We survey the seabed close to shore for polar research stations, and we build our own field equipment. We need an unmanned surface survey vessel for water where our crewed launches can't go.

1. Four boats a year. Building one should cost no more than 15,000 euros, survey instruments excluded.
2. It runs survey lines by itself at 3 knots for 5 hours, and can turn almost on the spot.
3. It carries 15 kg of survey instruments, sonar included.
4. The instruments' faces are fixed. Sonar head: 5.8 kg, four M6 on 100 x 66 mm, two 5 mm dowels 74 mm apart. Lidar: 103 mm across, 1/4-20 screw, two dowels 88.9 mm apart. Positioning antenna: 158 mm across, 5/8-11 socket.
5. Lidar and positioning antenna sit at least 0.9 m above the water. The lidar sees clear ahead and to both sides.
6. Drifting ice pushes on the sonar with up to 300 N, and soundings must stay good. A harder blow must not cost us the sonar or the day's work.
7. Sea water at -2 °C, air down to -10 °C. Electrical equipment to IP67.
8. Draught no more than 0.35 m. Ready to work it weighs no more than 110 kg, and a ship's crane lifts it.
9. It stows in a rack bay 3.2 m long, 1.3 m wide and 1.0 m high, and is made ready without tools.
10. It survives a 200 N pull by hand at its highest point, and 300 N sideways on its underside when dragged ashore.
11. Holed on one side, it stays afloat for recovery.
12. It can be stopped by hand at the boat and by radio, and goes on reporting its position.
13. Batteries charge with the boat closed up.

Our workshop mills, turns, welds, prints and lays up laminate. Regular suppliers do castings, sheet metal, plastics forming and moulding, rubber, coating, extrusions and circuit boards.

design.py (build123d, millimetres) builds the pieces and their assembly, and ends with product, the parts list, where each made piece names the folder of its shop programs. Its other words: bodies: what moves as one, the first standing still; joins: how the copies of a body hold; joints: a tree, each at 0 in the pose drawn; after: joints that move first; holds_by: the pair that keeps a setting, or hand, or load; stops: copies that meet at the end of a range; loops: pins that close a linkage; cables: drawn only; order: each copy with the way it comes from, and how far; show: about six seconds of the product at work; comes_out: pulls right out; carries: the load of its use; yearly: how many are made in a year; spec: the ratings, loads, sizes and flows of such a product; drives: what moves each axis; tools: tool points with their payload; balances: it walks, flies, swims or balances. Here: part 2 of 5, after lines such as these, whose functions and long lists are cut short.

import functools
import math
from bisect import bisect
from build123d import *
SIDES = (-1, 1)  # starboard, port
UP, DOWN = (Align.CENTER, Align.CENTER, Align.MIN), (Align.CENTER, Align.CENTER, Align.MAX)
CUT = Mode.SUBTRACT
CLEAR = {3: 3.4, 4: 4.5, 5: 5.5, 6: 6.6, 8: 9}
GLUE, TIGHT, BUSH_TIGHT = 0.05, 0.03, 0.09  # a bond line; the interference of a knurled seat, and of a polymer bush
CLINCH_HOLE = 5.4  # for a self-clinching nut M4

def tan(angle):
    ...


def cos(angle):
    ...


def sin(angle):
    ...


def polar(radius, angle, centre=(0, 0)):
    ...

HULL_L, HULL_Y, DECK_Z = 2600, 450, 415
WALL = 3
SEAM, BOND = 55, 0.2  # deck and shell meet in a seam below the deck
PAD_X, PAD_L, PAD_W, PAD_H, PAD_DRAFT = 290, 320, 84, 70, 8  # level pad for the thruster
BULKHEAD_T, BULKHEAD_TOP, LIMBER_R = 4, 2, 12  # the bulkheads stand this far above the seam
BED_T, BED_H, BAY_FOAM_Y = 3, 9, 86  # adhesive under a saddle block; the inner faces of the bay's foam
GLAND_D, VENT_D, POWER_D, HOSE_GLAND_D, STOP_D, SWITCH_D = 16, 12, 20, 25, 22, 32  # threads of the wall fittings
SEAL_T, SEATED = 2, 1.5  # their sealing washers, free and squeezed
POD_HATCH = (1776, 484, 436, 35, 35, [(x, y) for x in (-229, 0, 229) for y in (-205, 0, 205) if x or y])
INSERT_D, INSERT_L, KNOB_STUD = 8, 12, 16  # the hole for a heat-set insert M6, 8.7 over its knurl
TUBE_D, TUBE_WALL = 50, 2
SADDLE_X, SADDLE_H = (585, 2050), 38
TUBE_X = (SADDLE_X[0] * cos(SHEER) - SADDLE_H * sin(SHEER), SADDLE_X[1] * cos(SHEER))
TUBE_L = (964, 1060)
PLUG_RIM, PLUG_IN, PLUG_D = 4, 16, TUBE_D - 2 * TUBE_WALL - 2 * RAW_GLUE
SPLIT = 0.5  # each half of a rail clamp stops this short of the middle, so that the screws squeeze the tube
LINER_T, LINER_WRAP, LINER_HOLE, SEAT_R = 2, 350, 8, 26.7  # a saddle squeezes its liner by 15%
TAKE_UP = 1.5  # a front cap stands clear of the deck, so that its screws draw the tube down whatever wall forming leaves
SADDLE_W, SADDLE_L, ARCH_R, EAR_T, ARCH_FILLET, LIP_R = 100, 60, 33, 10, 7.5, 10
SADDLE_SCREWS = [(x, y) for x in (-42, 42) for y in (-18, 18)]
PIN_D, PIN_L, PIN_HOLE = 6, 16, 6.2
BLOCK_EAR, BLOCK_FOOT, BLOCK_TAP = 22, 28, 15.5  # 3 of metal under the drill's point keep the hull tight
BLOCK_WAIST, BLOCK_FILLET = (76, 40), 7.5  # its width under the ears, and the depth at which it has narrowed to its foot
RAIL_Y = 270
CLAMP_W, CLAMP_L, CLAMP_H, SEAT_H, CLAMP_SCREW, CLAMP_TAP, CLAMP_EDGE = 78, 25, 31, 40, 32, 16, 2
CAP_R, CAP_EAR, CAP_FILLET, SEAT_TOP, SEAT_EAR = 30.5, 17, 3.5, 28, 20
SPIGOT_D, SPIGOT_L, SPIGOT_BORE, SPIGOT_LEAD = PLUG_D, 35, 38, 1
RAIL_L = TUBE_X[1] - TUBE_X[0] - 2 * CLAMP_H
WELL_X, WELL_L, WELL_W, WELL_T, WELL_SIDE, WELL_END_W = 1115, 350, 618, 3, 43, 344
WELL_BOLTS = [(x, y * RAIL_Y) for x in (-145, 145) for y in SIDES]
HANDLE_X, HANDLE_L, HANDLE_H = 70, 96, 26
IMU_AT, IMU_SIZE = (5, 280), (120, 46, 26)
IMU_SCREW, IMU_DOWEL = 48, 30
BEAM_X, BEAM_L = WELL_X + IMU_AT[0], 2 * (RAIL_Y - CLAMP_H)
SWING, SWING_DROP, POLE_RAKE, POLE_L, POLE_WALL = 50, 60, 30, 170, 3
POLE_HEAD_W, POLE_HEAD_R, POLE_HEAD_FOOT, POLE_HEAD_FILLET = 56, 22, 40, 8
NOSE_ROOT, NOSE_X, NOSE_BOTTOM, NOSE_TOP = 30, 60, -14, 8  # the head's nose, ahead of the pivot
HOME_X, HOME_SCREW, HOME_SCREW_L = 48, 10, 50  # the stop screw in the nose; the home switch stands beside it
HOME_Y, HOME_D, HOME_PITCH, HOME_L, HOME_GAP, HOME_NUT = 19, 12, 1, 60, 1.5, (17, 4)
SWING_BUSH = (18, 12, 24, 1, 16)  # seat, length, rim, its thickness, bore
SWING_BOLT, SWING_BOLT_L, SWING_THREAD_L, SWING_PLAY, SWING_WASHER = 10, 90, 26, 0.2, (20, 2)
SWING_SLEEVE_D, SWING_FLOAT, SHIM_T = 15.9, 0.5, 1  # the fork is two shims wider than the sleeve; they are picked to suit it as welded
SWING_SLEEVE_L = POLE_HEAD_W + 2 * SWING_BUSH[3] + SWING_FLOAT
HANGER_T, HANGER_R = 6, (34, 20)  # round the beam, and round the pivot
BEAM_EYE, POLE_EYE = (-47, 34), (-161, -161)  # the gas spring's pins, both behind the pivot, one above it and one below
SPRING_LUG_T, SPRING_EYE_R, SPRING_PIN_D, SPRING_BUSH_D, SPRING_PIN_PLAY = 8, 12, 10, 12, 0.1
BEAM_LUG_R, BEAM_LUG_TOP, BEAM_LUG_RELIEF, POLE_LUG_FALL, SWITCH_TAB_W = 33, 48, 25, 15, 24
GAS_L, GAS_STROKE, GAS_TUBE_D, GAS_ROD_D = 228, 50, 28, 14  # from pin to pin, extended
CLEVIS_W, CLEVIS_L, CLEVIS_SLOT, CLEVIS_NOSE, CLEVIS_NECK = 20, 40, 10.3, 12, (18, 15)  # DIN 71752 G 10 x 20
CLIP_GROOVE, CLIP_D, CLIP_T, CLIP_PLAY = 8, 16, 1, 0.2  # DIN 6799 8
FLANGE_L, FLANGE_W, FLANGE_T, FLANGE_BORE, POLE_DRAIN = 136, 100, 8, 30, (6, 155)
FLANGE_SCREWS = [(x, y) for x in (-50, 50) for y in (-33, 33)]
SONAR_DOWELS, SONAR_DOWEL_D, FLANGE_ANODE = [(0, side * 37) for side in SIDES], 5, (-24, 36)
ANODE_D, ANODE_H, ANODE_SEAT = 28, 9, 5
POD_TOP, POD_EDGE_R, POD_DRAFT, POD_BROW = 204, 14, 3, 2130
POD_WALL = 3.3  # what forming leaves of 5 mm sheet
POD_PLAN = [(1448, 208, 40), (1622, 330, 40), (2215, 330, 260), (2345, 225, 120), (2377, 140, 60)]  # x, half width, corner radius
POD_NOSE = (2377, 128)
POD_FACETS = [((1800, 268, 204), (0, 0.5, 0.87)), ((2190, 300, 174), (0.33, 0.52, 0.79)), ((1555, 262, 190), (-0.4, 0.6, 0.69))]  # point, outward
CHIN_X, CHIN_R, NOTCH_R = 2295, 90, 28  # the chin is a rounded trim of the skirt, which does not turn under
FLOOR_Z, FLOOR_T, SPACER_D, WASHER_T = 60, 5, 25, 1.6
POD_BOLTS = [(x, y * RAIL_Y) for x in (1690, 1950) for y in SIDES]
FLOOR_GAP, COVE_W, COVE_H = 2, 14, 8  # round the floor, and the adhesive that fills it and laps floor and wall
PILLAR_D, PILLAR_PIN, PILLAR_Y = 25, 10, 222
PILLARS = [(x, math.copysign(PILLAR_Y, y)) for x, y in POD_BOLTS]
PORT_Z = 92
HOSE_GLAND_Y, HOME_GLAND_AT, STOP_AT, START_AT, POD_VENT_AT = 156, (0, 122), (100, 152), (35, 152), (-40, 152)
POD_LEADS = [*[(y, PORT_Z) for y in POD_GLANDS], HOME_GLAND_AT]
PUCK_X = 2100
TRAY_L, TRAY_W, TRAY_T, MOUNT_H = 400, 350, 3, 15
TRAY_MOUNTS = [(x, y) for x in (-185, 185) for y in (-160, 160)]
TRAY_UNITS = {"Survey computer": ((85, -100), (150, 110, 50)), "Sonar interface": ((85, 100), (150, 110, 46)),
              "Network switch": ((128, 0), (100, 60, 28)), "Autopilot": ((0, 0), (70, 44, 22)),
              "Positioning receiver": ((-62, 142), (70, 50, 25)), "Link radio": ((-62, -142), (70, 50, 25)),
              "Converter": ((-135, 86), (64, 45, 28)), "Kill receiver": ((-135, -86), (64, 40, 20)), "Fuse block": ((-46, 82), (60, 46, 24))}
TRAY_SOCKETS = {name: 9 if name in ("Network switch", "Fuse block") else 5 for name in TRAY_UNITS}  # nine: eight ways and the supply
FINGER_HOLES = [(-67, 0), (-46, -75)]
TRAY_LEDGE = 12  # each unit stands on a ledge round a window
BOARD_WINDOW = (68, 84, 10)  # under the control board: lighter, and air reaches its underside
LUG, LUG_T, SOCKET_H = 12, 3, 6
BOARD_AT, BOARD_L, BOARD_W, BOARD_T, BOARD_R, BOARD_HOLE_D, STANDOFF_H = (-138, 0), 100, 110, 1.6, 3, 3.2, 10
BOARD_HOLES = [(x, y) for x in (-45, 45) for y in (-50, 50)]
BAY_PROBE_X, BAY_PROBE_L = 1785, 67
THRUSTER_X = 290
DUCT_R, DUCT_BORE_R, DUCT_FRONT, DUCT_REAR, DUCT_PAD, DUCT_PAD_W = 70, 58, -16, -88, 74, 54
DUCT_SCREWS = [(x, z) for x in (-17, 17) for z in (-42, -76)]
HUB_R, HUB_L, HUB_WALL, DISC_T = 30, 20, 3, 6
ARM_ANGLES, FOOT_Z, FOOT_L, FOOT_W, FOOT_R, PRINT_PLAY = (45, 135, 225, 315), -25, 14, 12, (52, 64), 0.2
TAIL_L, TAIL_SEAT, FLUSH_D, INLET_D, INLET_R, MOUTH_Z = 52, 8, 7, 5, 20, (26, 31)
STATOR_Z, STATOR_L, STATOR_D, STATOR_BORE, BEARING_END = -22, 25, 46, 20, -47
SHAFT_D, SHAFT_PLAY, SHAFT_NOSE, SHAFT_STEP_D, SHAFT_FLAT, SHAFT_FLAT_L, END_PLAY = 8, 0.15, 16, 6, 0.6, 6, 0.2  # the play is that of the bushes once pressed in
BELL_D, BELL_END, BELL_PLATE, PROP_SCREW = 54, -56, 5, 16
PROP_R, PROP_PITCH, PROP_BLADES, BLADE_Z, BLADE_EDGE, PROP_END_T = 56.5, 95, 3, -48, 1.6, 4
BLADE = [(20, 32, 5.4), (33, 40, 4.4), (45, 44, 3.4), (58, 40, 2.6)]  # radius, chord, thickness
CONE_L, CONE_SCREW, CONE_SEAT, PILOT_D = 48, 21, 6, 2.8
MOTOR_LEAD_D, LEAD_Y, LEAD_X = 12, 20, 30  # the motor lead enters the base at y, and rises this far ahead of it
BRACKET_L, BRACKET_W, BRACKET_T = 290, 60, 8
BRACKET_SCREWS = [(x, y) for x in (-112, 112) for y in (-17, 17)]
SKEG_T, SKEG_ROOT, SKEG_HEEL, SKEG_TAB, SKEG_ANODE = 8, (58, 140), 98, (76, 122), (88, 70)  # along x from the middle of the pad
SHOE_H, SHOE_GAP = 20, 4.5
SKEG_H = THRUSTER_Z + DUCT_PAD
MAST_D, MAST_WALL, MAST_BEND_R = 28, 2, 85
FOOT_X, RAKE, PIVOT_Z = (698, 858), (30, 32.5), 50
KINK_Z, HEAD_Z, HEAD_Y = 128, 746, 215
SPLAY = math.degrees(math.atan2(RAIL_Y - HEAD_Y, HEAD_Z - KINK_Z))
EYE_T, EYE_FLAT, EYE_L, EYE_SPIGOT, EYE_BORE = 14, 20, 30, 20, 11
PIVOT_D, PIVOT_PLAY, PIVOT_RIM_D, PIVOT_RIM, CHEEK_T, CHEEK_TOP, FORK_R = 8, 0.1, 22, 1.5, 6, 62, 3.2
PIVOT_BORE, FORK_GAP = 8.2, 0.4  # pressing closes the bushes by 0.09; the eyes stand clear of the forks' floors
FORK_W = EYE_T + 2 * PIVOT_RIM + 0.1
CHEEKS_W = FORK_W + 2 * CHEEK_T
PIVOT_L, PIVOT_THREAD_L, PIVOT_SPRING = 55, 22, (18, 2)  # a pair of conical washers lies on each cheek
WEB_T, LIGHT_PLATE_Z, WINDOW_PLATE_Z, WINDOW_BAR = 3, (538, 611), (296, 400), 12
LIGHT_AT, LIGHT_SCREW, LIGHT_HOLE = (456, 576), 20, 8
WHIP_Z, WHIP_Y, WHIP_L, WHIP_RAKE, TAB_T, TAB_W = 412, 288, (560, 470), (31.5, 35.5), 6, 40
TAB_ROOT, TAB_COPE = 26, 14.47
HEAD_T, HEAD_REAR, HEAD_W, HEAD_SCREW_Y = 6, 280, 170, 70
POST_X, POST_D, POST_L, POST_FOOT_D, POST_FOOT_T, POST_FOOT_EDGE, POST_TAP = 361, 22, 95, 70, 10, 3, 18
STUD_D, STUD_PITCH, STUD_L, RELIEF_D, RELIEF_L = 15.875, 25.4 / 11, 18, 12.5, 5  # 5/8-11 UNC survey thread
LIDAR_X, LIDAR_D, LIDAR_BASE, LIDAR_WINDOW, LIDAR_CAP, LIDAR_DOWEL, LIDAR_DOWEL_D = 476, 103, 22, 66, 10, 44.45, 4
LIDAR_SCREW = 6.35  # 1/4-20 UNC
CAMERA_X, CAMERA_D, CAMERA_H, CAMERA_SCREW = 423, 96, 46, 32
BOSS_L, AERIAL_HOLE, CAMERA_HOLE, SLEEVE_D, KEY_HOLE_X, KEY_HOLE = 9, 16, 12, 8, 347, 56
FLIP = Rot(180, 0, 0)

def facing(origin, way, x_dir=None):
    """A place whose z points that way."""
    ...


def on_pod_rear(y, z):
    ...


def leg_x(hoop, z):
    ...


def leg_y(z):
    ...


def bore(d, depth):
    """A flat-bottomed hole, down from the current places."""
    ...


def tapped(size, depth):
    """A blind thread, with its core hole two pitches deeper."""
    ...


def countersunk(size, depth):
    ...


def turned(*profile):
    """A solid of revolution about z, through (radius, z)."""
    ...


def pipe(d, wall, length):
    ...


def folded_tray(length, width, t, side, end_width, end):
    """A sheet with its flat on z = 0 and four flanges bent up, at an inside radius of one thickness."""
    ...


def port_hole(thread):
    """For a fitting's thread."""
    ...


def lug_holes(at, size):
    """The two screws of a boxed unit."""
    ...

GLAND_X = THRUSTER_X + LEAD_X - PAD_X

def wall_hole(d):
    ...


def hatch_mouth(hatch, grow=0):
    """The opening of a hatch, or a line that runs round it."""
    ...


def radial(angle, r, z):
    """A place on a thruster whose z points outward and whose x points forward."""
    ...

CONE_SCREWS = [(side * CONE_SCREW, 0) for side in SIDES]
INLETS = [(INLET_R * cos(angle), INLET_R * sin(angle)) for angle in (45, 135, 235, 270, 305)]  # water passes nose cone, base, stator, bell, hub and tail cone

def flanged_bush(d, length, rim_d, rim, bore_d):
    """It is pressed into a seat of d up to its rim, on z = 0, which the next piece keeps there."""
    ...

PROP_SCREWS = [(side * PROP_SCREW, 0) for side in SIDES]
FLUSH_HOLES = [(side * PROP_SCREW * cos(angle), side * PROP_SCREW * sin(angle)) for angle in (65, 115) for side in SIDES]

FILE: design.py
def make_magnet_bell():
    """Fourteen magnets in a steel cup, all sealed in epoxy."""
    r, plate = BELL_D / 2, BELL_END + BELL_PLATE
    with BuildPart() as part:
        add(turned((SHAFT_STEP_D / 2, BELL_END), (r, BELL_END), (r, STATOR_Z), (r - 1.8, STATOR_Z), (r - 1.8, plate), (SHAFT_STEP_D / 2, plate)))
        with Locations((0, 0, STATOR_Z - 2)):
            with PolarLocations(r - 2.5, 14):
                Box(2, 8, STATOR_L - 4, align=DOWN)
        with Locations([(x, y, plate) for x, y in PROP_SCREWS]):
            bore(3, BELL_PLATE)
        with Locations([(x, y, plate) for x, y in FLUSH_HOLES]):
            bore(FLUSH_D, BELL_PLATE)
    return part.part


def blade():
    """Its sections lie at the angles of one helix; the tip is trimmed to the duct."""
    with BuildPart() as part:
        for r, chord, thickness in BLADE:
            with BuildSketch(Plane(radial(0, r, BLADE_Z) * Rot(0, 0, math.degrees(math.atan2(PROP_PITCH, 2 * math.pi * r)) - 90))):
                with BuildLine():
                    for way in SIDES:
                        ThreePointArc((-chord / 2, way * BLADE_EDGE / 2), (0, way * thickness / 2), (chord / 2, way * BLADE_EDGE / 2))
                        Line((way * chord / 2, -BLADE_EDGE / 2), (way * chord / 2, BLADE_EDGE / 2))
                make_face()
        loft()
        Cylinder(PROP_R, -2 * BELL_END, rotation=(0, 0, 180), align=DOWN, mode=Mode.INTERSECT)
    return part.part


def make_right_propeller():
    """Three blades on a hub that cups the magnet bell."""
    with BuildPart() as part:
        with PolarLocations(0, PROP_BLADES, 60):
            add(blade())
        with Locations((0, 0, -HUB_L - 1.5)):
            Cylinder(HUB_R, -HUB_L - 1.5 - BELL_END + PROP_END_T, align=DOWN)
        bore(BELL_D + 2 * PRINT_PLAY, -BELL_END)
        with Locations([(x, y, BELL_END) for x, y in PROP_SCREWS]):
            bore(CLEAR[3], PROP_END_T)
        with Locations([(x, y, BELL_END) for x, y in FLUSH_HOLES]):
            bore(FLUSH_D, PROP_END_T)
    return part.part


def make_left_propeller():
    with BuildPart() as part:
        add(make_right_propeller())
        mirror(about=Plane.YZ, mode=Mode.REPLACE)
    return part.part


def mouths(holes, d, z):
    """Slots that open the holes of a cone outward, so that they leave no feather edge."""
    with BuildSketch(Plane.XY.offset(z)) as slots:
        with Locations([Rot(0, 0, math.degrees(math.atan2(y, x))) * Pos(math.hypot(x, y) + HUB_R / 2, 0) for x, y in holes]):
            SlotCenterToCenter(HUB_R, d + 1)
    return slots.sketch


def make_tail_cone():
    """It turns with the propeller, on the same two screws; its z points aft."""
    with BuildPart() as part:
        with BuildSketch(Plane.XZ):
            with BuildLine():
                Polyline((3, TAIL_L), (0, TAIL_L), (0, 0), (HUB_R, 0), (HUB_R, 3))
                TangentArc((HUB_R, 3), (3, TAIL_L), tangent=(0, 1))
            make_face()
        revolve(axis=Axis.Z)
        with Locations([(x, y, TAIL_L) for x, y in FLUSH_HOLES]):
            bore(FLUSH_D, TAIL_L)
        with Locations([(x, y, TAIL_L) for x, y in PROP_SCREWS]):
            bore(CLEAR[3], TAIL_L)
            bore(FLUSH_D, TAIL_L - TAIL_SEAT)
        extrude(mouths(FLUSH_HOLES + PROP_SCREWS, FLUSH_D, MOUTH_Z[1]), amount=TAIL_L, mode=CUT)
    return part.part


def make_nose_cone():
    with BuildPart() as part:
        with BuildSketch(Plane.XZ):
            Ellipse(HUB_R, CONE_L)
            Rectangle(HUB_R + 1, CONE_L + 1, align=Align.MIN, mode=Mode.INTERSECT)
            Polygon((0, 0), (14, 0), (14, SHAFT_NOSE + 1), (0, SHAFT_NOSE + 17), align=None, mode=CUT)
        revolve(axis=Axis.Z)
        with BuildSketch(Plane.XZ):
            half = MOTOR_LEAD_D / 2 + 1
            Polygon((-half, 0), (half, 0), (half, LEAD_X + 3), (0, LEAD_X + 11), (-half, LEAD_X + 3), align=None)
        extrude(amount=-HUB_R, mode=CUT)  # the lead's way
        with Locations([(x, y, CONE_L) for x, y in INLETS]):
            bore(INLET_D, CONE_L)
        extrude(mouths(INLETS, INLET_D, MOUTH_Z[0]), amount=CONE_L, mode=CUT)
        with Locations([(x, y, CONE_L) for x, y in CONE_SCREWS]):
            bore(4, CONE_L)
        with BuildSketch(Plane.XY.offset(CONE_SEAT)):
            with Locations([(side * HUB_R, 0) for side in SIDES]):
                SlotCenterToCenter(2 * (HUB_R - CONE_SCREW), 8)
        extrude(amount=CONE_L, mode=CUT)
    return part.part


BRACKET_SINKS = [(THRUSTER_X + z - PAD_X, x) for x, z in DUCT_SCREWS]


def make_thruster_bracket():
    """Long enough for the four hull screws to be reached beyond the duct; the skeg's tab is welded into its slot."""
    with BuildPart() as part:
        with BuildSketch():
            SlotOverall(BRACKET_L, BRACKET_W)
            with Locations((GLAND_X, 0)):
                Circle(POWER_D / 2 + 6, mode=CUT)
            with Locations((sum(SKEG_TAB) / 2, 0)):
                Rectangle(SKEG_TAB[1] - SKEG_TAB[0] + 0.4, SKEG_T + 0.4, mode=CUT)
            with Locations(BRACKET_SCREWS):
                Circle(CLEAR[6] / 2, mode=CUT)
        extrude(amount=BRACKET_T)
        with Locations([(x, y, BRACKET_T) for x, y in BRACKET_SINKS]):
            countersunk(6, BRACKET_T)
    return part.part


def make_bracket_gasket():
    """One pad on top of each end of the bracket; it grips the shanks of two hull screws."""
    with BuildPart() as part:
        with BuildSketch():
            Circle(BRACKET_W / 2 - 1)
            with Locations([(0, y) for _, y in BRACKET_SCREWS[:2]]):
                Circle(3, mode=CUT)
        extrude(amount=SEAL_T)
    return part.part


def make_skeg():
    """A swept fin ahead of the thruster, with a shoe under the duct; y is up from the ground. It sheds ice and lines, and the boat stands on its heel."""
    toe = THRUSTER_X + DUCT_REAR - PAD_X
    corners = [((SKEG_HEEL, 0), 25), ((toe, 0), 8), ((toe, SHOE_H), 8), ((SKEG_ROOT[0], SHOE_H), 40)]
    with BuildPart() as part:
        with BuildSketch() as side:
            Polygon((SKEG_ROOT[0], SKEG_H), *[corner for corner, _ in corners[::-1]], (SKEG_ROOT[1], SKEG_H), align=None)
            for corner, radius in corners:
                fillet([v for v in side.vertices() if math.dist((v.X, v.Y), corner) < 0.01], radius)
            with Locations((SKEG_TAB[0], SKEG_H)):
                Rectangle(SKEG_TAB[1] - SKEG_TAB[0], BRACKET_T - 1, align=Align.MIN)
            with Locations(SKEG_ANODE):
                Circle(5 / 2, mode=CUT)
        extrude(amount=SKEG_T)
    return part.part


# ======================================================================== Frame. Clamps: z along the tube, y away from the split.
TUBE_PIN_HOLES = [facing((0, TUBE_D / 2, side * HULL_Y), (0, 1, 0)) for side in SIDES]


def cross_tube(length):
    """Along z, with a hole on +y for each saddle's pin."""
    with BuildPart() as part:
        add(pipe(TUBE_D, TUBE_WALL, length))
        with Locations(TUBE_PIN_HOLES):
            bore(PIN_HOLE, 5)
    return part.part


def make_rear_tube():
    return cross_tube(TUBE_L[0])


def make_front_tube():
    return cross_tube(TUBE_L[1])


def spigot_holes(length):
    return [facing((TUBE_D / 2, 0, way * (length - SPIGOT_L) / 2), (1, 0, 0)) for way in SIDES]


def pinned_tube(length):
    """Along z, with a hole across each end for the pin of a rail end."""
    with BuildPart() as part:
        add(pipe(TUBE_D, TUBE_WALL, length))
        with Locations(spigot_holes(length)):
            bore(PIN_HOLE, TUBE_D)
    return part.part


def make_rail():
    return pinned_tube(RAIL_L)


def make_tube_plug():
    r, inner = TUBE_D / 2, PLUG_D / 2
    with BuildPart() as part:
        add(turned((0, PLUG_RIM), (0, -PLUG_IN), (inner - 1, -PLUG_IN), (inner, 1 - PLUG_IN), (inner, 0), (r, 0), (r, PLUG_RIM - 1), (r - 1, PLUG_RIM)))
    return part.part


def make_liner():
    """A rubber strip wrapped round the tube, open underneath."""
    with BuildPart() as part:
        with BuildSketch(Plane.XZ.rotated((0, 0, 90 - LINER_WRAP / 2))):
            with Locations((TUBE_D / 2 + LINER_T / 2, 0)):
                Rectangle(LINER_T, SADDLE_L)
        revolve(axis=Axis.Z, revolution_arc=LINER_WRAP)
        with Locations(facing((0, TUBE_D, 0), (0, 1, 0))):
            bore(LINER_HOLE, TUBE_D)
    return part.part


def on_top(x, y, z):
    return facing((x, y, z), (0, 1, 0))


def on_split(x, y, z):
    return facing((x, y, z), (0, -1, 0))


def make_saddle_cap():
    with BuildPart() as part:
        with BuildSketch() as profile:
            Circle(ARCH_R)
            Rectangle(SADDLE_W, 2 * EAR_T)
            split(bisect_by=Plane.ZX.offset(TAKE_UP))
            fillet([v for v in profile.vertices() if abs(v.Y - EAR_T) < 0.01 and abs(v.X) < ARCH_R], ARCH_FILLET)
            chamfer([v for v in profile.vertices() if v.Y > TAKE_UP + 1 and abs(v.X) > SADDLE_W / 2 - 1], 1)
            Circle(SEAT_R, mode=CUT)
        extrude(amount=SADDLE_L / 2, both=True)
        with Locations([on_top(x, EAR_T, z) for x, z in SADDLE_SCREWS]):
            bore(CLEAR[6], EAR_T)
        with Locations(on_top(0, ARCH_R, 0)):
            bore(PIN_D, ARCH_R)
    return part.part


def half_clamp(width, height, radius, edge, gap=SPLIT):
    with BuildSketch() as profile:
        with Locations((0, gap)):
            Rectangle(width, height - gap, align=(Align.CENTER, Align.MIN))
        chamfer(profile.vertices().group_by(Axis.Y)[-1], edge)
        Circle(radius, mode=CUT)
    return profile.sketch


def make_saddle():
    """Lifts the rear tube off the deck; its cap closes solid on it."""
    with BuildPart() as part:
        extrude(half_clamp(SADDLE_W, SADDLE_H, SEAT_R, 1, gap=-TAKE_UP), amount=SADDLE_L / 2, both=True)
        with Locations([on_top(x, SADDLE_H, z) for x, z in SADDLE_SCREWS]):
            bore(CLEAR[6], SADDLE_H + TAKE_UP)
    return part.part


def make_saddle_block():
    """Bonded under the deck and bedded on a bulkhead; it takes the saddle's four screws."""
    foot = SEAM - BULKHEAD_TOP - BED_T
    with BuildPart() as part:
        with BuildSketch() as profile:
            ear = WALL + BLOCK_EAR
            corners = [(SADDLE_W / 2, WALL), (SADDLE_W / 2, ear), (BLOCK_WAIST[0] / 2, ear), (BLOCK_FOOT / 2, BLOCK_WAIST[1]), (BLOCK_FOOT / 2, foot)]
            Polygon(*corners, *[(-x, y) for x, y in corners[::-1]], align=None)
            fillet([v for v in profile.vertices() if (round(abs(v.X), 2), round(v.Y, 2)) in corners[2:4]], BLOCK_FILLET)
            Circle(SEAT_R + WALL + 2 * GLUE, mode=CUT)
            fillet([v for v in profile.vertices().group_by(Axis.Y)[0] if abs(v.X) < SADDLE_W / 2 - 1], LIP_R - WALL)
        extrude(amount=SADDLE_L / 2, both=True)
        with Locations([on_split(x, WALL, z) for x, z in SADDLE_SCREWS]):
            tapped(6, BLOCK_TAP)
    return part.part


CLAMP_THREADS = [on_split(side * CLAMP_SCREW, SPLIT, 0) for side in SIDES]


def make_clamp_cap():
    with BuildPart() as part:
        with BuildSketch() as profile:
            Circle(CAP_R)
            Rectangle(CLAMP_W, 2 * CAP_EAR)
            split(bisect_by=Plane.ZX.offset(SPLIT))
            fillet([v for v in profile.vertices() if abs(v.Y - CAP_EAR) < 0.01 and abs(v.X) < CAP_R], CAP_FILLET)
            chamfer([v for v in profile.vertices() if v.Y > SPLIT + 1 and abs(v.X) > CLAMP_W / 2 - 1], 1)
            Circle(TUBE_D / 2, mode=CUT)
        extrude(amount=CLAMP_L / 2, both=True)
        with Locations(CLAMP_THREADS):
            bore(CLEAR[6], CAP_EAR)
    return part.part


def make_clamp_seat():
    """Carries the centre deck or the pod on one M8 screw."""
    with BuildPart() as part:
        with BuildSketch():
            corners = [(CLAMP_W / 2, SPLIT), (CLAMP_W / 2, SEAT_EAR), (SEAT_TOP / 2, SEAT_H)]
            Polygon(*corners, *[(-x, y) for x, y in corners[::-1]], align=None)
            Circle(TUBE_D / 2, mode=CUT)
        extrude(amount=CLAMP_L / 2, both=True)
        with Locations(CLAMP_THREADS):
            tapped(6, CLAMP_TAP)
        with Locations(on_top(0, SEAT_H, 0)):
            bore(8, SEAT_H)
    return part.part


SPIGOT_PIN = Pos(0, CLAMP_H + SPIGOT_L / 2, TUBE_D / 2)


def make_rail_end():
    """Its spigot is bonded into a rail or the sonar beam, and pinned while the bond is wet; it clamps the tube that runs across."""
    with BuildPart() as part:
        extrude(half_clamp(CLAMP_W, CLAMP_H, TUBE_D / 2, CLAMP_EDGE), amount=TUBE_D / 2, both=True)
        with Locations(on_top(0, CLAMP_H, 0)):
            Cylinder(SPIGOT_D / 2, SPIGOT_L, align=UP)
        chamfer(part.faces().sort_by(Axis.Y)[-1].edges(), SPIGOT_LEAD)
        with Locations(on_top(0, CLAMP_H + SPIGOT_L, 0)):
            bore(SPIGOT_BORE, SPIGOT_L)
        with Locations(SPIGOT_PIN):
            bore(PIN_D, TUBE_D)
        with Locations(CLAMP_THREADS):
            tapped(6, CLAMP_TAP)
    return part.part


PIVOT_HOLE = facing((CHEEKS_W / 2, PIVOT_Z, 0), (1, 0, 0))


def make_mast_foot():
    """A rail clamp with a fork; sliding it on the rail lines its hole up with the leg's eye."""
    floor = PIVOT_Z - MAST_D / 2 - FORK_GAP
    with BuildPart() as part:
        with BuildSketch() as profile:
            add(half_clamp(CLAMP_W, CLAMP_H, TUBE_D / 2, CLAMP_EDGE))
            with Locations((0, CLAMP_H)):
                Rectangle(CHEEKS_W, CHEEK_TOP - CLAMP_H, align=(Align.CENTER, Align.MIN))
            with Locations((0, floor)):
                Rectangle(FORK_W, CHEEK_TOP, align=(Align.CENTER, Align.MIN), mode=CUT)
            fillet([v for v in profile.vertices() if CLAMP_H - 0.01 < v.Y < PIVOT_Z and abs(v.X) < CHEEKS_W], FORK_R)
            chamfer(profile.vertices().group_by(Axis.Y)[-1], 1)
        extrude(amount=CLAMP_L / 2, both=True)
        with Locations(PIVOT_HOLE):
            bore(PIVOT_D, CHEEKS_W)
        with Locations(CLAMP_THREADS):
            tapped(6, CLAMP_TAP)
    return part.part


# ======================================================================== Centre deck and sonar
HANDLE_SCREWS = [(HANDLE_X + way * HANDLE_L / 2, 0) for way in SIDES]
IMU_SCREWS = [(IMU_AT[0] + way * IMU_SCREW, IMU_AT[1]) for way in SIDES]
WELL_HOLES = ([(x, y, CLEAR[8]) for x, y in WELL_BOLTS] + [(x, y, CLEAR[4]) for x, y in HANDLE_SCREWS + IMU_SCREWS]
              + [(IMU_AT[0] + way * IMU_DOWEL, IMU_AT[1], 4.2) for way in SIDES])


def make_centre_deck():
    """Drawn upside down, as it is bent."""
    with BuildPart() as part:
        add(folded_tray(WELL_L, WELL_W, WELL_T, WELL_SIDE, WELL_END_W, WELL_SIDE))
        for x, y, d in WELL_HOLES:
            with Locations((x, -y, WELL_T)):
                bore(d, WELL_T)
    return part.part


def make_sonar_beam():
    return pinned_tube(BEAM_L)


def make_beam_hanger():
    """Round the beam, at the origin. The pair is welded on with a spacer between them, and then drilled in line."""
    centres, taper = [(0, 0), (0, -SWING_DROP)], math.degrees(math.asin((HANGER_R[0] - HANGER_R[1]) / SWING_DROP))
    edge = [polar(radius, -taper, centre) for radius, centre in zip(HANGER_R, centres)]
    with BuildPart() as part:
        with BuildSketch():
            Polygon(*edge[::-1], *[(-x, y) for x, y in edge], align=None)
            for centre, radius, hole in zip(centres, HANGER_R, (TUBE_D, SWING_BOLT)):
                with Locations(centre):
                    Circle(radius)
                    Circle((hole + SWING_PLAY) / 2, mode=CUT)
        extrude(amount=HANGER_T)
    return part.part


def make_beam_lug():
    """About the pivot, x forward and y up; welded round the middle of the beam. It takes the gas spring's thrust, and its underside is both stops of the swing."""
    beam = (0, SWING_DROP)
    back = math.degrees(math.atan2(SWING_DROP - BEAM_EYE[1], -BEAM_EYE[0]) + math.acos((SPRING_EYE_R - BEAM_LUG_R) / math.dist(beam, BEAM_EYE)))
    with BuildPart() as part:
        with BuildSketch() as plate:
            Polygon((BEAM_EYE[0], POLE_HEAD_R), (NOSE_X, POLE_HEAD_R), (NOSE_X, BEAM_LUG_TOP), (0, BEAM_LUG_TOP),
                    polar(BEAM_LUG_R, back, beam), polar(SPRING_EYE_R, back, BEAM_EYE), align=None)
            for centre, radius, hole in ((beam, BEAM_LUG_R, TUBE_D + SWING_PLAY), (BEAM_EYE, SPRING_EYE_R, SPRING_BUSH_D)):
                with Locations(centre):
                    Circle(radius)
                    Circle(hole / 2, mode=CUT)
            fillet([v for v in plate.vertices() if abs(v.Y - BEAM_LUG_TOP) < 0.01 and 0 < v.X < BEAM_LUG_R], 3)
            Circle(BEAM_LUG_RELIEF, mode=CUT)
        extrude(amount=SPRING_LUG_T)
    return part.part


def make_switch_tab():
    """Welded across the top of the beam lug; the home switch is screwed through it, at the origin."""
    with BuildPart() as part:
        with BuildSketch():
            Circle(SWITCH_TAB_W / 2)
            Rectangle(SWITCH_TAB_W, HOME_Y + SPRING_LUG_T, align=(Align.CENTER, Align.MAX))
            Circle(HOME_D / 2, mode=CUT)
        extrude(amount=HANGER_T)
    return part.part


HOME_THREAD = on_top(HOME_X, NOSE_TOP, 0)


def make_pole_head():
    """About the pivot, x forward and y up. The pole is welded to its foot; swung right back, its aft flank lies on the beam lug."""
    flank, down = 90 + SWING, -90 - POLE_RAKE
    half = (POLE_HEAD_R - POLE_HEAD_FOOT * cos(flank - down)) / sin(down - flank)
    foot = [polar(half, down + way * 90, polar(POLE_HEAD_FOOT, down)) for way in SIDES]
    with BuildPart() as part:
        with BuildSketch() as profile:
            Polygon(polar(POLE_HEAD_R, flank), *foot, (NOSE_ROOT, NOSE_BOTTOM), (NOSE_X, NOSE_BOTTOM), (NOSE_X, NOSE_TOP), (0, NOSE_TOP), align=None)
            Circle(POLE_HEAD_R)
            fillet([v for v in profile.vertices() if math.hypot(v.X, v.Y) > POLE_HEAD_FOOT], 1.5)
            fillet([v for v in profile.vertices() if 0 < v.X <= NOSE_ROOT + 0.01 and v.Y >= NOSE_BOTTOM - 0.01], POLE_HEAD_FILLET)
            Circle(SWING_BUSH[0] / 2, mode=CUT)
        extrude(amount=POLE_HEAD_W / 2, both=True)
        with Locations(HOME_THREAD):
            bore(HOME_SCREW, NOSE_TOP - NOSE_BOTTOM)
    return part.part


def make_swing_sleeve():
    """The swing bolt clamps it between the hangers, and the head's bushes turn on it."""
    with BuildPart() as part:
        Cylinder(SWING_SLEEVE_D / 2, SWING_SLEEVE_L, align=UP)
        chamfer(part.edges().filter_by(GeomType.CIRCLE), 0.5)
        Hole((SWING_BOLT + SWING_PLAY) / 2)
    return part.part


POLE_FOOT = polar(POLE_HEAD_FOOT + POLE_L, -90 - POLE_RAKE)  # the middle of the flange's top


def make_pole_lug():
    """About the pivot; welded into the corner between flange and pole, for the gas spring's lower pin."""
    heel, aft = (POLE_FOOT[0] - TUBE_D / 2 / cos(POLE_RAKE), POLE_FOOT[1]), POLE_EYE[0] - SPRING_EYE_R
    crown, up = polar(SPRING_EYE_R, 90 - POLE_LUG_FALL, POLE_EYE), 90 - POLE_RAKE
    seam = ((crown[1] - heel[1]) * cos(POLE_LUG_FALL) + (crown[0] - heel[0]) * sin(POLE_LUG_FALL)) / sin(up + POLE_LUG_FALL)
    with BuildPart() as part:
        with BuildSketch() as plate:
            Polygon((aft, heel[1]), heel, polar(seam, up, heel), crown, (aft, POLE_EYE[1]), align=None)
            chamfer([v for v in plate.vertices() if math.dist((v.X, v.Y), heel) < 0.01], 5)  # clears the bead round the pole
            with Locations(POLE_EYE):
                Circle(SPRING_EYE_R)
                Circle(SPRING_BUSH_D / 2, mode=CUT)
        extrude(amount=SPRING_LUG_T)
    return part.part


POLE_DRAIN_AT = facing((0, TUBE_D / 2, -POLE_DRAIN[1]), (0, 1, 0))


def make_sonar_pole():
    """Down from z = 0 to a mitre; the hole vents it in welding, and lets the water out."""
    with BuildPart() as part:
        add(Pos(0, 0, -POLE_L) * pipe(TUBE_D, POLE_WALL, 2 * POLE_L))
        split(bisect_by=Plane((0, 0, -POLE_L), z_dir=(-sin(POLE_RAKE), 0, cos(POLE_RAKE))))
        with Locations(POLE_DRAIN_AT):
            bore(POLE_DRAIN[0], 2 * POLE_WALL)
    return part.part


def make_lower_flange():
    """The sonar's two dowels keep its heading."""
    with BuildPart() as part:
        with BuildSketch():
            RectangleRounded(FLANGE_L, FLANGE_W, 12)
            for places, d in (([(0, 0)], FLANGE_BORE), (FLANGE_SCREWS, CLEAR[6]), (SONAR_DOWELS, SONAR_DOWEL_D), ([FLANGE_ANODE], 5)):
                with Locations(places):
                    Circle(d / 2, mode=CUT)
        extrude(amount=FLANGE_T)
    return part.part


# ======================================================================== Pod
def pod_plan(inset):
    with BuildSketch() as plan:
        Polygon(*[(x, -y) for x, y, _ in POD_PLAN], *[(x, y) for x, y, _ in POD_PLAN[::-1]], align=None)
        for x, y, radius in POD_PLAN:
            fillet([v for v in plan.vertices() if math.dist((v.X, abs(v.Y)), (x, y)) < 0.01], radius)
        if inset:
            offset(amount=-inset)
    return plan.sketch


@functools.cache
def pod_body(inset):
    """Drafted sides, a brow that falls to the nose, chamfered shoulders and rounded edges; it runs on below the rim."""
    below, r = 40, POD_EDGE_R
    run, fall = POD_NOSE[0] - POD_BROW, POD_TOP - POD_NOSE[1]
    brow_r = (run ** 2 + fall ** 2) / (2 * fall)
    with BuildPart() as part:
        with BuildSketch(Plane.XY.offset(-below)):
            add(pod_plan(r - below * tan(POD_DRAFT)))
        extrude(amount=POD_TOP + below, taper=POD_DRAFT)
        with BuildSketch(Plane.XZ):
            with Locations((POD_BROW, POD_TOP - brow_r)):
                Circle(brow_r - r)
                Rectangle(POD_BROW, brow_r - r, align=(Align.MAX, Align.MIN))
        extrude(amount=HULL_Y, both=True, mode=Mode.INTERSECT)
        for (x, y, z), (i, j, k) in POD_FACETS:
            for side in SIDES:
                split(bisect_by=Plane((x, side * y, z), z_dir=(i, side * j, k)).offset(-r), keep=Keep.BOTTOM)
        offset(amount=r - inset, kind=Kind.ARC)
    return part.part


POD_PORTS = ([(y, z, GLAND_D) for y, z in POD_LEADS] + [(side * HOSE_GLAND_Y, PORT_Z, HOSE_GLAND_D) for side in SIDES]
             + [(*STOP_AT, STOP_D), (*START_AT, GLAND_D), (*POD_VENT_AT, VENT_D)])

def make_pod_shell():
    """Its skirt straddles the rails and the front tube."""
    with BuildPart() as part:
        add(pod_body(0))
        add(pod_body(POD_WALL), mode=CUT)
        split(bisect_by=Plane.XY)
        with BuildSketch(Plane.XZ):
            with Locations((CHIN_X, CHIN_R)):
                Rectangle(2 * CHIN_R, 2 * CHIN_R, align=(Align.MIN, Align.MAX))
                Circle(CHIN_R, mode=CUT)
        extrude(amount=HULL_Y, both=True, mode=CUT)
        with Locations((TUBE_X[1], 0, 0)):
            Cylinder(NOTCH_R, 2 * HULL_Y, rotation=(90, 0, 0), mode=CUT)
        with Locations([(POD_PLAN[0][0], side * RAIL_Y, 0) for side in SIDES]):
            Cylinder(NOTCH_R, 400, rotation=(0, 90, 0), mode=CUT)
        extrude(Pos(POD_HATCH[0], 0, POD_TOP) * hatch_mouth(POD_HATCH), amount=2 * WALL, both=True, mode=CUT)
        with Locations((PUCK_X, 0, POD_TOP)):
            wall_hole(port_hole(GLAND_D))
        for y, z, thread in POD_PORTS:
            with Locations(on_pod_rear(y, z)):
                wall_hole(port_hole(thread))
    return part.part


FLOOR_INSET = POD_WALL + (FLOOR_Z + FLOOR_T) * tan(POD_DRAFT) + FLOOR_GAP
PILLAR_L = POD_TOP - POD_WALL - FLOOR_Z - FLOOR_T


def make_floor_bond():
    """A cove of adhesive, run in through the hatch once the shell stands on its pillars."""
    wall = lambda z: POD_WALL + z * tan(POD_DRAFT) + 2 * GLUE
    floor, top = FLOOR_Z + FLOOR_T, FLOOR_Z + FLOOR_T + COVE_H
    with BuildPart() as part:
        loft([Pos(0, 0, z) * pod_plan(wall(z)) for z in (FLOOR_Z, top)], ruled=True)
        loft([Pos(0, 0, z) * pod_plan(inset) for z, inset in ((floor, FLOOR_INSET + COVE_W), (top, wall(top) + 1))], ruled=True, mode=CUT)
        extrude(Pos(0, 0, FLOOR_Z) * pod_plan(FLOOR_INSET), amount=FLOOR_T, dir=(0, 0, 1), mode=CUT)
    return part.part


def make_pod_pillar():
    """Beside a pod screw, between floor and roof: it sets the shell's height, and carries shell and lid."""
    r, pin = PILLAR_D / 2, PILLAR_PIN / 2 - GLUE
    with BuildPart() as part:
        add(turned((0, -FLOOR_T), (pin - 0.5, -FLOOR_T), (pin, 0.5 - FLOOR_T), (pin, 0), (r, 0), (r, PILLAR_L - 0.5), (r - 0.5, PILLAR_L), (0, PILLAR_L)))
    return part.part


def make_pod_floor():
    with BuildPart() as part:
        with BuildSketch():
            add(pod_plan(FLOOR_INSET))
            with Locations(PILLARS):
                Circle(PILLAR_PIN / 2, mode=CUT)
            with Locations(POD_BOLTS):
                Circle(CLEAR[8] / 2, mode=CUT)
            with Locations([(POD_HATCH[0] + x, y) for x, y in TRAY_MOUNTS]):
                Circle(5 / 2, mode=CUT)
        extrude(amount=FLOOR_T)
    return part.part


def make_pod_spacer():
    with BuildPart() as part:
        Cylinder(SPACER_D / 2, FLOOR_Z - SEAT_H, align=UP)
        chamfer(part.edges().filter_by(GeomType.CIRCLE), 0.5)
        Hole(CLEAR[8] / 2)
    return part.part


TRAY_NUTS = [hole for at, size in TRAY_UNITS.values() for hole in lug_holes(at, size)]
STANDOFFS = [(BOARD_AT[0] + x, BOARD_AT[1] + y) for x, y in BOARD_HOLES]
STANDOFF_D = 4.2


def make_electronics_tray():
    with BuildPart() as part:
        with BuildSketch():
            RectangleRounded(TRAY_L, TRAY_W, 12)
            with Locations(TRAY_MOUNTS):
                Circle(CLEAR[4] / 2, mode=CUT)
            with Locations(FINGER_HOLES):
                SlotOverall(60, 26, rotation=90, mode=CUT)
            for place, (length, width, _) in TRAY_UNITS.values():
                with Locations(place):
                    RectangleRounded(length - 2 * TRAY_LEDGE, width - 2 * TRAY_LEDGE, 6, mode=CUT)
            with Locations(BOARD_AT):
                RectangleRounded(*BOARD_WINDOW, mode=CUT)
            with Locations(TRAY_NUTS):
                Circle(CLINCH_HOLE / 2, mode=CUT)
            with Locations(STANDOFFS):
                Circle(STANDOFF_D / 2, mode=CUT)
        extrude(amount=TRAY_T)
    return part.part


def make_control_board():
    with BuildPart() as part:
        with BuildSketch():
            RectangleRounded(BOARD_L, BOARD_W, BOARD_R)
            with Locations(BOARD_HOLES):
                Circle(BOARD_HOLE_D / 2, mode=CUT)
        extrude(amount=BOARD_T)
    return part.part


# ======================================================================== Mast
def hoop_corners(hoop):
    """The centre line in the hoop's plane; the legs start parallel, so that the eyes stand square."""
    kink, top = ((z - PIVOT_Z) / cos(RAKE[hoop]) for z in (KINK_Z, HEAD_Z))
    side = [(RAIL_Y, EYE_L), (RAIL_Y, kink), (HEAD_Y, top)]
    return [(-x, y) for x, y in side] + side[::-1]


def hoop_holes(hoop):
    """Upright through the top, for the sleeves; until these are bonded in, they vent the welded hoop."""
    return [facing((side * HEAD_SCREW_Y, hoop_corners(hoop)[2][1], 0), (0, cos(RAKE[hoop]), sin(RAKE[hoop]))) for side in SIDES]


def mast_hoop(hoop):
    corners = hoop_corners(hoop)
    with BuildPart() as part:
        with BuildLine() as path:
            FilletPolyline(corners, radius=MAST_BEND_R)
        with BuildSketch(Plane((*corners[0], 0), z_dir=(0, 1, 0))):
            Circle(MAST_D / 2)
            Circle(MAST_D / 2 - MAST_WALL, mode=CUT)
        sweep(path=path.wire())
        with Locations(hoop_holes(hoop)):
            Cylinder(SLEEVE_D / 2, 2 * MAST_D, mode=CUT)
    return part.part


def make_rear_hoop():
    return mast_hoop(0)


def make_front_hoop():
    return mast_hoop(1)


def make_hoop_sleeve():
    """Keeps a head screw from crushing the hoop, and water out of it."""
    with BuildPart() as part:
        Cylinder(SLEEVE_D / 2 - GLUE, MAST_D, align=UP)
        chamfer(part.edges().filter_by(GeomType.CIRCLE), 0.3)
        Hole(CLEAR[5] / 2)
    return part.part


EYE_SPIGOT_D = MAST_D - 2 * MAST_WALL - 0.2


def make_mast_eye():
    """About its pivot, along y; the spigot, on +z, is welded into the leg."""
    r, spigot, end = MAST_D / 2, EYE_SPIGOT_D / 2, EYE_L + EYE_SPIGOT
    with BuildPart() as part:
        with BuildSketch(Plane.XZ):
            with BuildLine():
                RadiusArc((0, -r), (r, 0), -r)
                Polyline((r, 0), (r, EYE_L), (spigot, EYE_L), (spigot, end - 1), (spigot - 1, end), (0, end), (0, -r))
            make_face()
        revolve(axis=Axis.Z)
        with Locations([(0, side * (EYE_T / 2 + r / 2), EYE_FLAT) for side in SIDES]):
            Box(2 * MAST_D, r, 2 * MAST_D, align=DOWN, mode=CUT)
        Cylinder(EYE_BORE / 2, MAST_D, rotation=(90, 0, 0), mode=CUT)
    return part.part


def make_pivot_bush():
    return flanged_bush(EYE_BORE, EYE_T / 2 - 0.5, PIVOT_RIM_D, PIVOT_RIM, PIVOT_BORE)


def web_corners(z0, z1, left=0.0, right=1.0, inset=(0, 0)):
    """A four-sided field between the legs of one side, from and to a share of the gap, in the side's plane."""
    def point(z, share, shift):
        a, b = (leg_x(hoop, z) + way * MAST_D / 2 * math.hypot(1, tan(RAKE[hoop]) * cos(SPLAY)) for hoop, way in ((0, 1), (1, -1)))
        return a + share * (b - a) + shift, (z - KINK_Z) / cos(SPLAY)
    return [point(z0, left, inset[0]), point(z0, right, -inset[1]), point(z1, right, -inset[1]), point(z1, left, inset[0])]


def make_light_plate():
    with BuildPart() as part:
        with BuildSketch():
            Polygon(*web_corners(*LIGHT_PLATE_Z), align=None)
            with Locations((LIGHT_AT[0], (LIGHT_AT[1] - KINK_Z) / cos(SPLAY))):
                Circle(LIGHT_HOLE / 2, mode=CUT)
                with GridLocations(2 * LIGHT_SCREW, 0, 2, 1):
                    Circle(CLEAR[4] / 2, mode=CUT)
        extrude(amount=WEB_T)
    return part.part


def make_window_plate():
    z0, z1 = WINDOW_PLATE_Z[0] + WINDOW_BAR, WINDOW_PLATE_Z[1] - WINDOW_BAR
    with BuildPart() as part:
        with BuildSketch():
            Polygon(*web_corners(*WINDOW_PLATE_Z), align=None)
        extrude(amount=WEB_T)
        with BuildSketch() as windows:
            Polygon(*web_corners(z0, z1, 0, 0.58, (WINDOW_BAR, WINDOW_BAR * 0.7)), align=None)
            Polygon(*web_corners(z0, z1, 0.58, 1, (WINDOW_BAR * 0.7, WINDOW_BAR / 2)), align=None)
            fillet(windows.vertices(), 2)
        extrude(amount=WEB_T, mode=CUT)
    return part.part


WHIP_OUT = WHIP_Y - leg_y(WHIP_Z)


def make_whip_tab():
    """Coped to the rear leg; its hole takes the antenna's N bulkhead."""
    with BuildPart() as part:
        with BuildSketch():
            edge = [(MAST_D / 4, TAB_ROOT / 2), (MAST_D / 2, TAB_W / 2), (WHIP_OUT, TAB_W / 2)]
            Polygon(*[(x, -y) for x, y in edge], *edge[::-1], align=None)
            with Locations((WHIP_OUT, 0)):
                Circle(TAB_W / 2)
                Circle(GLAND_D / 2 + 0.25, mode=CUT)
            Circle(TAB_COPE, mode=CUT)
        extrude(amount=TAB_T)
    return part.part


HEAD_SCREWS = [(leg_x(hoop, HEAD_Z), side * HEAD_SCREW_Y) for hoop in (0, 1) for side in SIDES]
LIDAR_DOWELS = [(LIDAR_X, side * LIDAR_DOWEL) for side in SIDES]
CAMERA_SCREWS = [(CAMERA_X + way * CAMERA_SCREW, 0) for way in SIDES]
AERIAL_LEAD, CAMERA_LEAD = (POST_X + 16, 44), (CAMERA_X - 36, -20)


def head_outline(nose_x, nose_r):
    with BuildSketch() as plan:
        shoulder = HEAD_SCREWS[-1][0] + 18
        corners = [(HEAD_REAR, HEAD_W / 2), (shoulder, HEAD_W / 2), (nose_x + nose_r, nose_r * 0.8)]
        Polygon(*[(x, -y) for x, y in corners], *corners[::-1], align=None)
        fillet(plan.vertices(), 18)
    return plan.sketch


def make_head_plate():
    with BuildPart() as part:
        with BuildSketch():
            add(head_outline(LIDAR_X, LIDAR_D / 2 + 2))
            for places, d in ((HEAD_SCREWS, CLEAR[5]), ([(POST_X, 0)], CLEAR[8]), ([(LIDAR_X, 0)], 7), (LIDAR_DOWELS, LIDAR_DOWEL_D), ([AERIAL_LEAD], AERIAL_HOLE)):
                with Locations(places):
                    Circle(d / 2, mode=CUT)
        extrude(amount=HEAD_T)
    return part.part


def make_camera_plate():
    """Under the hoops; the head plate's screws draw it up, and a key reaches the post's screw through it."""
    with BuildPart() as part:
        with BuildSketch():
            add(head_outline(CAMERA_X, CAMERA_D / 2 + 2))
            for places, d in ((HEAD_SCREWS, 5), (CAMERA_SCREWS, CLEAR[4]), ([CAMERA_LEAD], CAMERA_HOLE), ([(KEY_HOLE_X, 0)], KEY_HOLE)):
                with Locations(places):
                    Circle(d / 2, mode=CUT)
        extrude(amount=HEAD_T)
    return part.part


def make_antenna_post():
    r, top = POST_D / 2, POST_L + STUD_L
    with BuildPart() as part:
        add(turned((0, 0), (r - 0.5, 0), (r, 0.5), (r, POST_L), (RELIEF_D / 2, POST_L), (RELIEF_D / 2, POST_L + RELIEF_L), (STUD_D / 2, POST_L + RELIEF_L),
                   (STUD_D / 2, top - 1.5), (STUD_D / 2 - 1.5, top), (0, top)))
        with Locations(FLIP):
            tapped(8, POST_TAP)
    return part.part


def make_post_foot():
    with BuildPart() as part:
        Cylinder(POST_FOOT_D / 2, POST_FOOT_T, align=UP)
        chamfer(part.faces().sort_by(Axis.Z)[-1].edges(), POST_FOOT_EDGE)
        chamfer(part.faces().sort_by(Axis.Z)[0].edges(), 0.5)
        Hole(CLEAR[8] / 2)
    return part.part


# ======================================================================== Standard parts
def hexagon(across, height):
    """A hexagon prism on z = 0."""
    with BuildPart() as part:
        with BuildSketch():
            RegularPolygon(across / 2, 6, major_radius=False)
        extrude(amount=height)
    return part.part


def screw(d, length, head, key):
    """head: its outline from the shank up to the axis."""
    with BuildPart() as part:
        add(turned((0, -length), (d / 2 - 0.1 * d, -length), (d / 2, 0.1 * d - length), *head))
        add(Pos(0, 0, head[-1][1] - 0.4 * d) * hexagon(key, d), mode=CUT)
    return part.part


def make_cap_screw(d, length):
    """ISO 4762"""
    across, key = {3: (5.5, 2.5), 4: (7, 3), 5: (8.5, 4), 6: (10, 5), 8: (13, 6), LIDAR_SCREW: (9.5, 4.76)}[d]
    return screw(d, length, [(d / 2, 0), (across / 2, 0), (across / 2, 0.9 * d), (across / 2 - 0.1 * d, d), (0, d)], key)


def make_button_screw(d, length):
    """ISO 7380"""
    across, key = {3: (5.7, 2), 4: (7.6, 2.5), 5: (9.5, 3), 6: (10.5, 4), 8: (14, 5)}[d]
    r, h = across / 2, 0.55 * d
    return screw(d, length, [(d / 2, 0), (r, 0), (r, 0.15 * h), (0.9 * r, 0.42 * h), (0.7 * r, 0.75 * h), (0.44 * r, h), (0, h)], key)


def make_countersunk_screw(d, length):
    """ISO 10642"""
    return screw(d, length, [(d / 2, -0.62 * d), (1.12 * d, 0), (0, 0)], {6: 4}[d])


def make_set_screw(d, length):
    """ISO 4026"""
    return screw(d, length, [(d / 2, 0), (0, 0)], d / 2)


def make_tapping_screw(d, length):
    with BuildPart() as part:
        add(turned((0, -length), (0.35, -length), (d / 2, 0.8 * d - length), (d / 2, 0), (3.3, 0), (3.3, 1.7), (2.25, 2.9), (0, 2.9)))
        with Locations(Pos(0, 0, 2.9), Pos(0, 0, 2.9) * Rot(0, 0, 90)):
            Box(3.4, 0.8, 1.5, align=DOWN, mode=CUT)
    return part.part


def make_nut(d, across, height):
    with BuildPart() as part:
        add(hexagon(across, height))
        Hole(d / 2)
    return part.part


def make_lock_nut(d):
    """ISO 7040"""
    across, flats, height = {5: (8, 4.7, 6.2), 8: (13, 6.8, 9.2), 10: (16, 8.4, 11.4)}[d]
    with BuildPart() as part:
        add(hexagon(across, flats))
        Cylinder(0.45 * across, height, align=UP)
        Hole(d / 2)
    return part.part


def make_ring(d, bore_d, z0, z1):
    """Washer, insert or standoff."""
    return turned((bore_d / 2, z0), (d / 2, z0), (d / 2, z1), (bore_d / 2, z1))


def make_clinch_nut():
    """M4; its shank is pressed into the sheet under z = 0."""
    return turned((2, -0.9), (CLINCH_HOLE / 2, -0.9), (CLINCH_HOLE / 2, 0), (3.95, 0), (3.95, 2), (2, 2))


def make_grooved_pin(d, length):
    """ISO 8745: three grooves in the half at z = 0 raise the ridges that hold it."""
    r, c = d / 2, d / 10
    with BuildPart() as part:
        add(turned((0, 0), (r - c, 0), (r, c), (r, length - c), (r - c, length), (0, length)))
        with PolarLocations(r, 3):
            Box(c, c, length / 2, rotation=(0, 0, 45), align=UP, mode=CUT)
    return part.part


def make_hex_bolt(d, length, plain=0):
    """ISO 4017; with a plain shank, ISO 4014."""
    across, height = {8: (13, 5.3), 10: (16, 6.4)}[d]
    r, shank = d / 2, (d - PIVOT_PLAY) / 2
    with BuildPart() as part:
        add(turned((0, 0), (0, -length), (r - 0.6, -length), (r, 0.6 - length), *([(r, -plain), (shank, -plain), (shank, 0)] if plain else [(r, 0)])))
        add(hexagon(across, height))
    return part.part


def make_pivot_pin():
    """At 14 N m it carries 9 kN, 330 of its 600 MPa. Closing the fork takes 1.5 kN; with the rest the four bushes' rims hold 60 N m dry and 43 wet, and the flat mast pulls with 36."""
    return make_hex_bolt(PIVOT_D, PIVOT_L, PIVOT_L - PIVOT_THREAD_L)


def make_spring_pin():
    """A clevis pin, its head on z = 0, grooved for its clip."""
    r, groove = (SPRING_PIN_D - SPRING_PIN_PLAY) / 2, -CLEVIS_W - CLIP_PLAY
    land = groove - CLIP_T - 0.05
    return turned((0, 2.5), (0, land - 3), (r - 0.8, land - 3), (r, land - 2.2), (r, land), (CLIP_GROOVE / 2, land), (CLIP_GROOVE / 2, groove), (r, groove), (r, 0), (7, 0), (7, 2), (6.5, 2.5))


def make_spring_clip():
    """DIN 6799"""
    with BuildPart() as part:
        add(make_ring(CLIP_D, CLIP_GROOVE, 0, CLIP_T))
        Box(CLIP_D, 0.9 * CLIP_GROOVE, 3 * CLIP_T, align=(Align.MIN, Align.CENTER, Align.CENTER), mode=CUT)
    return part.part


def make_gland(d, across, lead_d):
    """With the long thread."""
    r, dome, way = d / 2, across / 2 + 1.1, lead_d / 2
    with BuildPart() as part:
        add(turned((way, -12), (r, -12), (r, 0), (r - 0.4, 3.5), (r - 0.4, 5.5), (dome, 5.5), (dome, 19), (r - 0.4, 25), (way, 25)))
        add(hexagon(across, 3.5))
        Hole(way)
    return part.part


# ======================================================================== Bought units
def make_knob():
    with BuildPart() as part:
        add(turned((0, -KNOB_STUD), (2.4, -KNOB_STUD), (3, 0.6 - KNOB_STUD), (3, 0), (6, 0), (6, 10), (12.5, 14), (12.5, 20), (10, 23), (0, 23)))
        with PolarLocations(14.5, 5):
            Cylinder(4.6, 50, mode=CUT)
    return part.part


def panel_fitting(thread, reach, *head):
    """Its thread goes through a wall at z = 0 and takes a nut."""
    return turned((0, -reach), (thread / 2, -reach), (thread / 2, 0), *head)


def make_seal(thread, d):
    """Under a fitting's head, which lies on z = 0."""
    return make_ring(d, thread, -SEATED, SEAL_T - SEATED)


def make_vent():
    return panel_fitting(VENT_D, 10, (8.5, 0), (8.5, 5), (7, 7), (0, 7))


def make_drain_plug():
    """No higher than the keel guard; a hex key turns the plug out of its socket."""
    with BuildPart() as part:
        add(panel_fitting(GLAND_D, 10, (12, 0), (12, 0.7), (10, 1.5), (0, 1.5)))
        add(Pos(0, 0, -3) * hexagon(6, 5), mode=CUT)
    return part.part


ELBOW_Z, ELBOW_L = 13, 24


def make_deck_plug(d):
    """Socket, with its right-angled plug pointing along +x."""
    with BuildPart() as part:
        add(panel_fitting(d, 10, (d / 2 + 3, 0), (d / 2 + 3, 4), (d / 2 + 1, 4), (d / 2 + 1, 18), (d / 2 - 2, 21), (0, 21)))
        with Locations(facing((0, 0, ELBOW_Z), (1, 0, 0))):
            Cylinder(6.5, ELBOW_L, align=UP)
    return part.part


def make_charge_socket():
    """With its screw cap on."""
    return panel_fitting(POWER_D, 14, (13, 0), (13, 3), (11, 3), (11, 4), (12.5, 4), (12.5, 12), (11, 13), (0, 13))


def make_start_button():
    return panel_fitting(GLAND_D, 22, (10, 0), (10, 2), (9, 3), (6, 3), (6, 4), (0, 4))


def make_harness_plug():
    return panel_fitting(HOSE_GLAND_D, 12, (17, 0), (17, 5), (15, 5), (15, 9), (17, 9), (17, 26), (13, 34), (0, 34))


def make_stop_button():
    with BuildPart() as part:
        add(panel_fitting(STOP_D, 12, (15, 0), (15, 10), (10, 10), (10, 18), (20, 20), (20, 27), (12, 32), (0, 33)))
        with Locations((0, 0, -12)):
            Box(14, 14, 26, align=DOWN)
    return part.part


def make_boxed_unit(size, sockets=4):
    """A case with a lug at each end; on top, keyed sockets, or two studs in their boots."""
    length, width, height = size
    with BuildPart() as part:
        Box(length, width, height, align=UP)
        fillet(part.edges().filter_by(Axis.Z), 4)
        chamfer(part.faces().sort_by(Axis.Z)[-1].edges(), 1.5)
        with BuildSketch():
            RectangleRounded(length + 2 * LUG, min(width - 10, 40), 4)
            with Locations(lug_holes((0, 0), size)):
                Circle(CLEAR[4] / 2, mode=CUT)
        extrude(amount=LUG_T)
        with Locations([(*socket_at(size, sockets, k), height) for k in range(sockets)]):
            if sockets == 2:
                Cylinder(5, SOCKET_H, align=UP)
            else:
                Box(min(length / 5.5 - 2, 16), 14, SOCKET_H, align=UP)
    return part.part


def make_tray_unit(name):
    return make_boxed_unit(TRAY_UNITS[name][1], TRAY_SOCKETS[name])


def socket_at(size, sockets, k):
    """Five to a row at most."""
    row = min(sockets, 5)
    return (k % row - (row - 1) / 2) * min(size[0] / (row + 0.5), 24), (k // row - 0.5) * 22 * (sockets > row)


SWITCH_L = 42


def make_main_switch():
    """Its key stands on the deck, and comes out only when it is off; its two terminals lie in the sides of its body."""
    with BuildPart() as part:
        add(panel_fitting(SWITCH_D, SWITCH_L, (23, 0), (23, 3), (21, 4), (15, 4), (15, 7), (0, 7)))
        with BuildSketch(Plane.XY.offset(7)):
            SlotOverall(40, 9)
        extrude(amount=10)
    return part.part


def make_bay_probe():
    """Its stalk reaches down from the battery tray into the bilge."""
    return turned((0, -BAY_PROBE_L), (4, -BAY_PROBE_L), (4, -10), (VENT_D / 2, -10), (VENT_D / 2, 0), (9, 0), (9, 5), (4, 5), (4, 10), (0, 10))


def make_anode():
    return turned((CLEAR[5] / 2, 0), (ANODE_D / 2, 0), (ANODE_D / 2, 3), (ANODE_D / 2 - 5, ANODE_H), (5.5, ANODE_H), (5.5, ANODE_SEAT), (CLEAR[5] / 2, ANODE_SEAT))


def make_swing_bush():
    """As pressed in, its rim on z = 0."""
    seat, length, rim_d, rim, way = SWING_BUSH
    return turned((way / 2, rim), (way / 2, rim - length), (seat / 2 - 0.5, rim - length), (seat / 2, rim - length + 0.8), (seat / 2, 0), (rim_d / 2, 0), (rim_d / 2, rim))


GAS_TUBE_L = GAS_L - GAS_STROKE - 2 * CLEVIS_L
ALONG_GAS = Rot(0, 90, 0)


def clevis():
    """About its pin, which lies along z; its neck points along +x."""
    with BuildPart() as part:
        with BuildSketch():
            Circle(CLEVIS_NOSE)
            Rectangle(2 * CLEVIS_NOSE, CLEVIS_W, mode=Mode.INTERSECT)
            Rectangle(CLEVIS_L - CLEVIS_NECK[1], CLEVIS_W, align=(Align.MIN, Align.CENTER))
            Circle(SPRING_PIN_D / 2, mode=CUT)
        extrude(amount=CLEVIS_W / 2, both=True)
        Box(2 * CLEVIS_W, 2 * CLEVIS_W, CLEVIS_SLOT, mode=CUT)
        with Locations(Pos(CLEVIS_L, 0, 0) * ALONG_GAS):
            Cylinder(CLEVIS_NECK[0] / 2, CLEVIS_NECK[1], align=DOWN)
    return part.part


def make_gas_spring_tube():
    """The lower end, so that the rod's seal stays above the water."""
    with BuildPart() as part:
        with Locations(Pos(CLEVIS_L + GAS_TUBE_L, 0, 0) * ALONG_GAS):
            Cylinder(GAS_TUBE_D / 2, GAS_TUBE_L, align=DOWN)
            fillet(part.edges().filter_by(GeomType.CIRCLE), 2.5)
            bore(GAS_ROD_D + 0.1, GAS_TUBE_L - 8)
        add(clevis())
    return part.part


def make_gas_spring_rod():
    with BuildPart() as part:
        add(clevis())
        with Locations(Pos(CLEVIS_L, 0, 0) * ALONG_GAS):
            Cylinder(GAS_ROD_D / 2, GAS_TUBE_L - 10, align=UP)
    return part.part


def make_home_switch():
    """Its face is on z = 0. It is set to drop out 0.4 further from the head's nose, half a degree off the stop."""
    r = HOME_D / 2
    return turned((0, 0), (r - 0.6, 0), (r, 0.6), (r, HOME_L - 6), (r - 1, HOME_L - 6), (r - 1, HOME_L), (0, HOME_L))
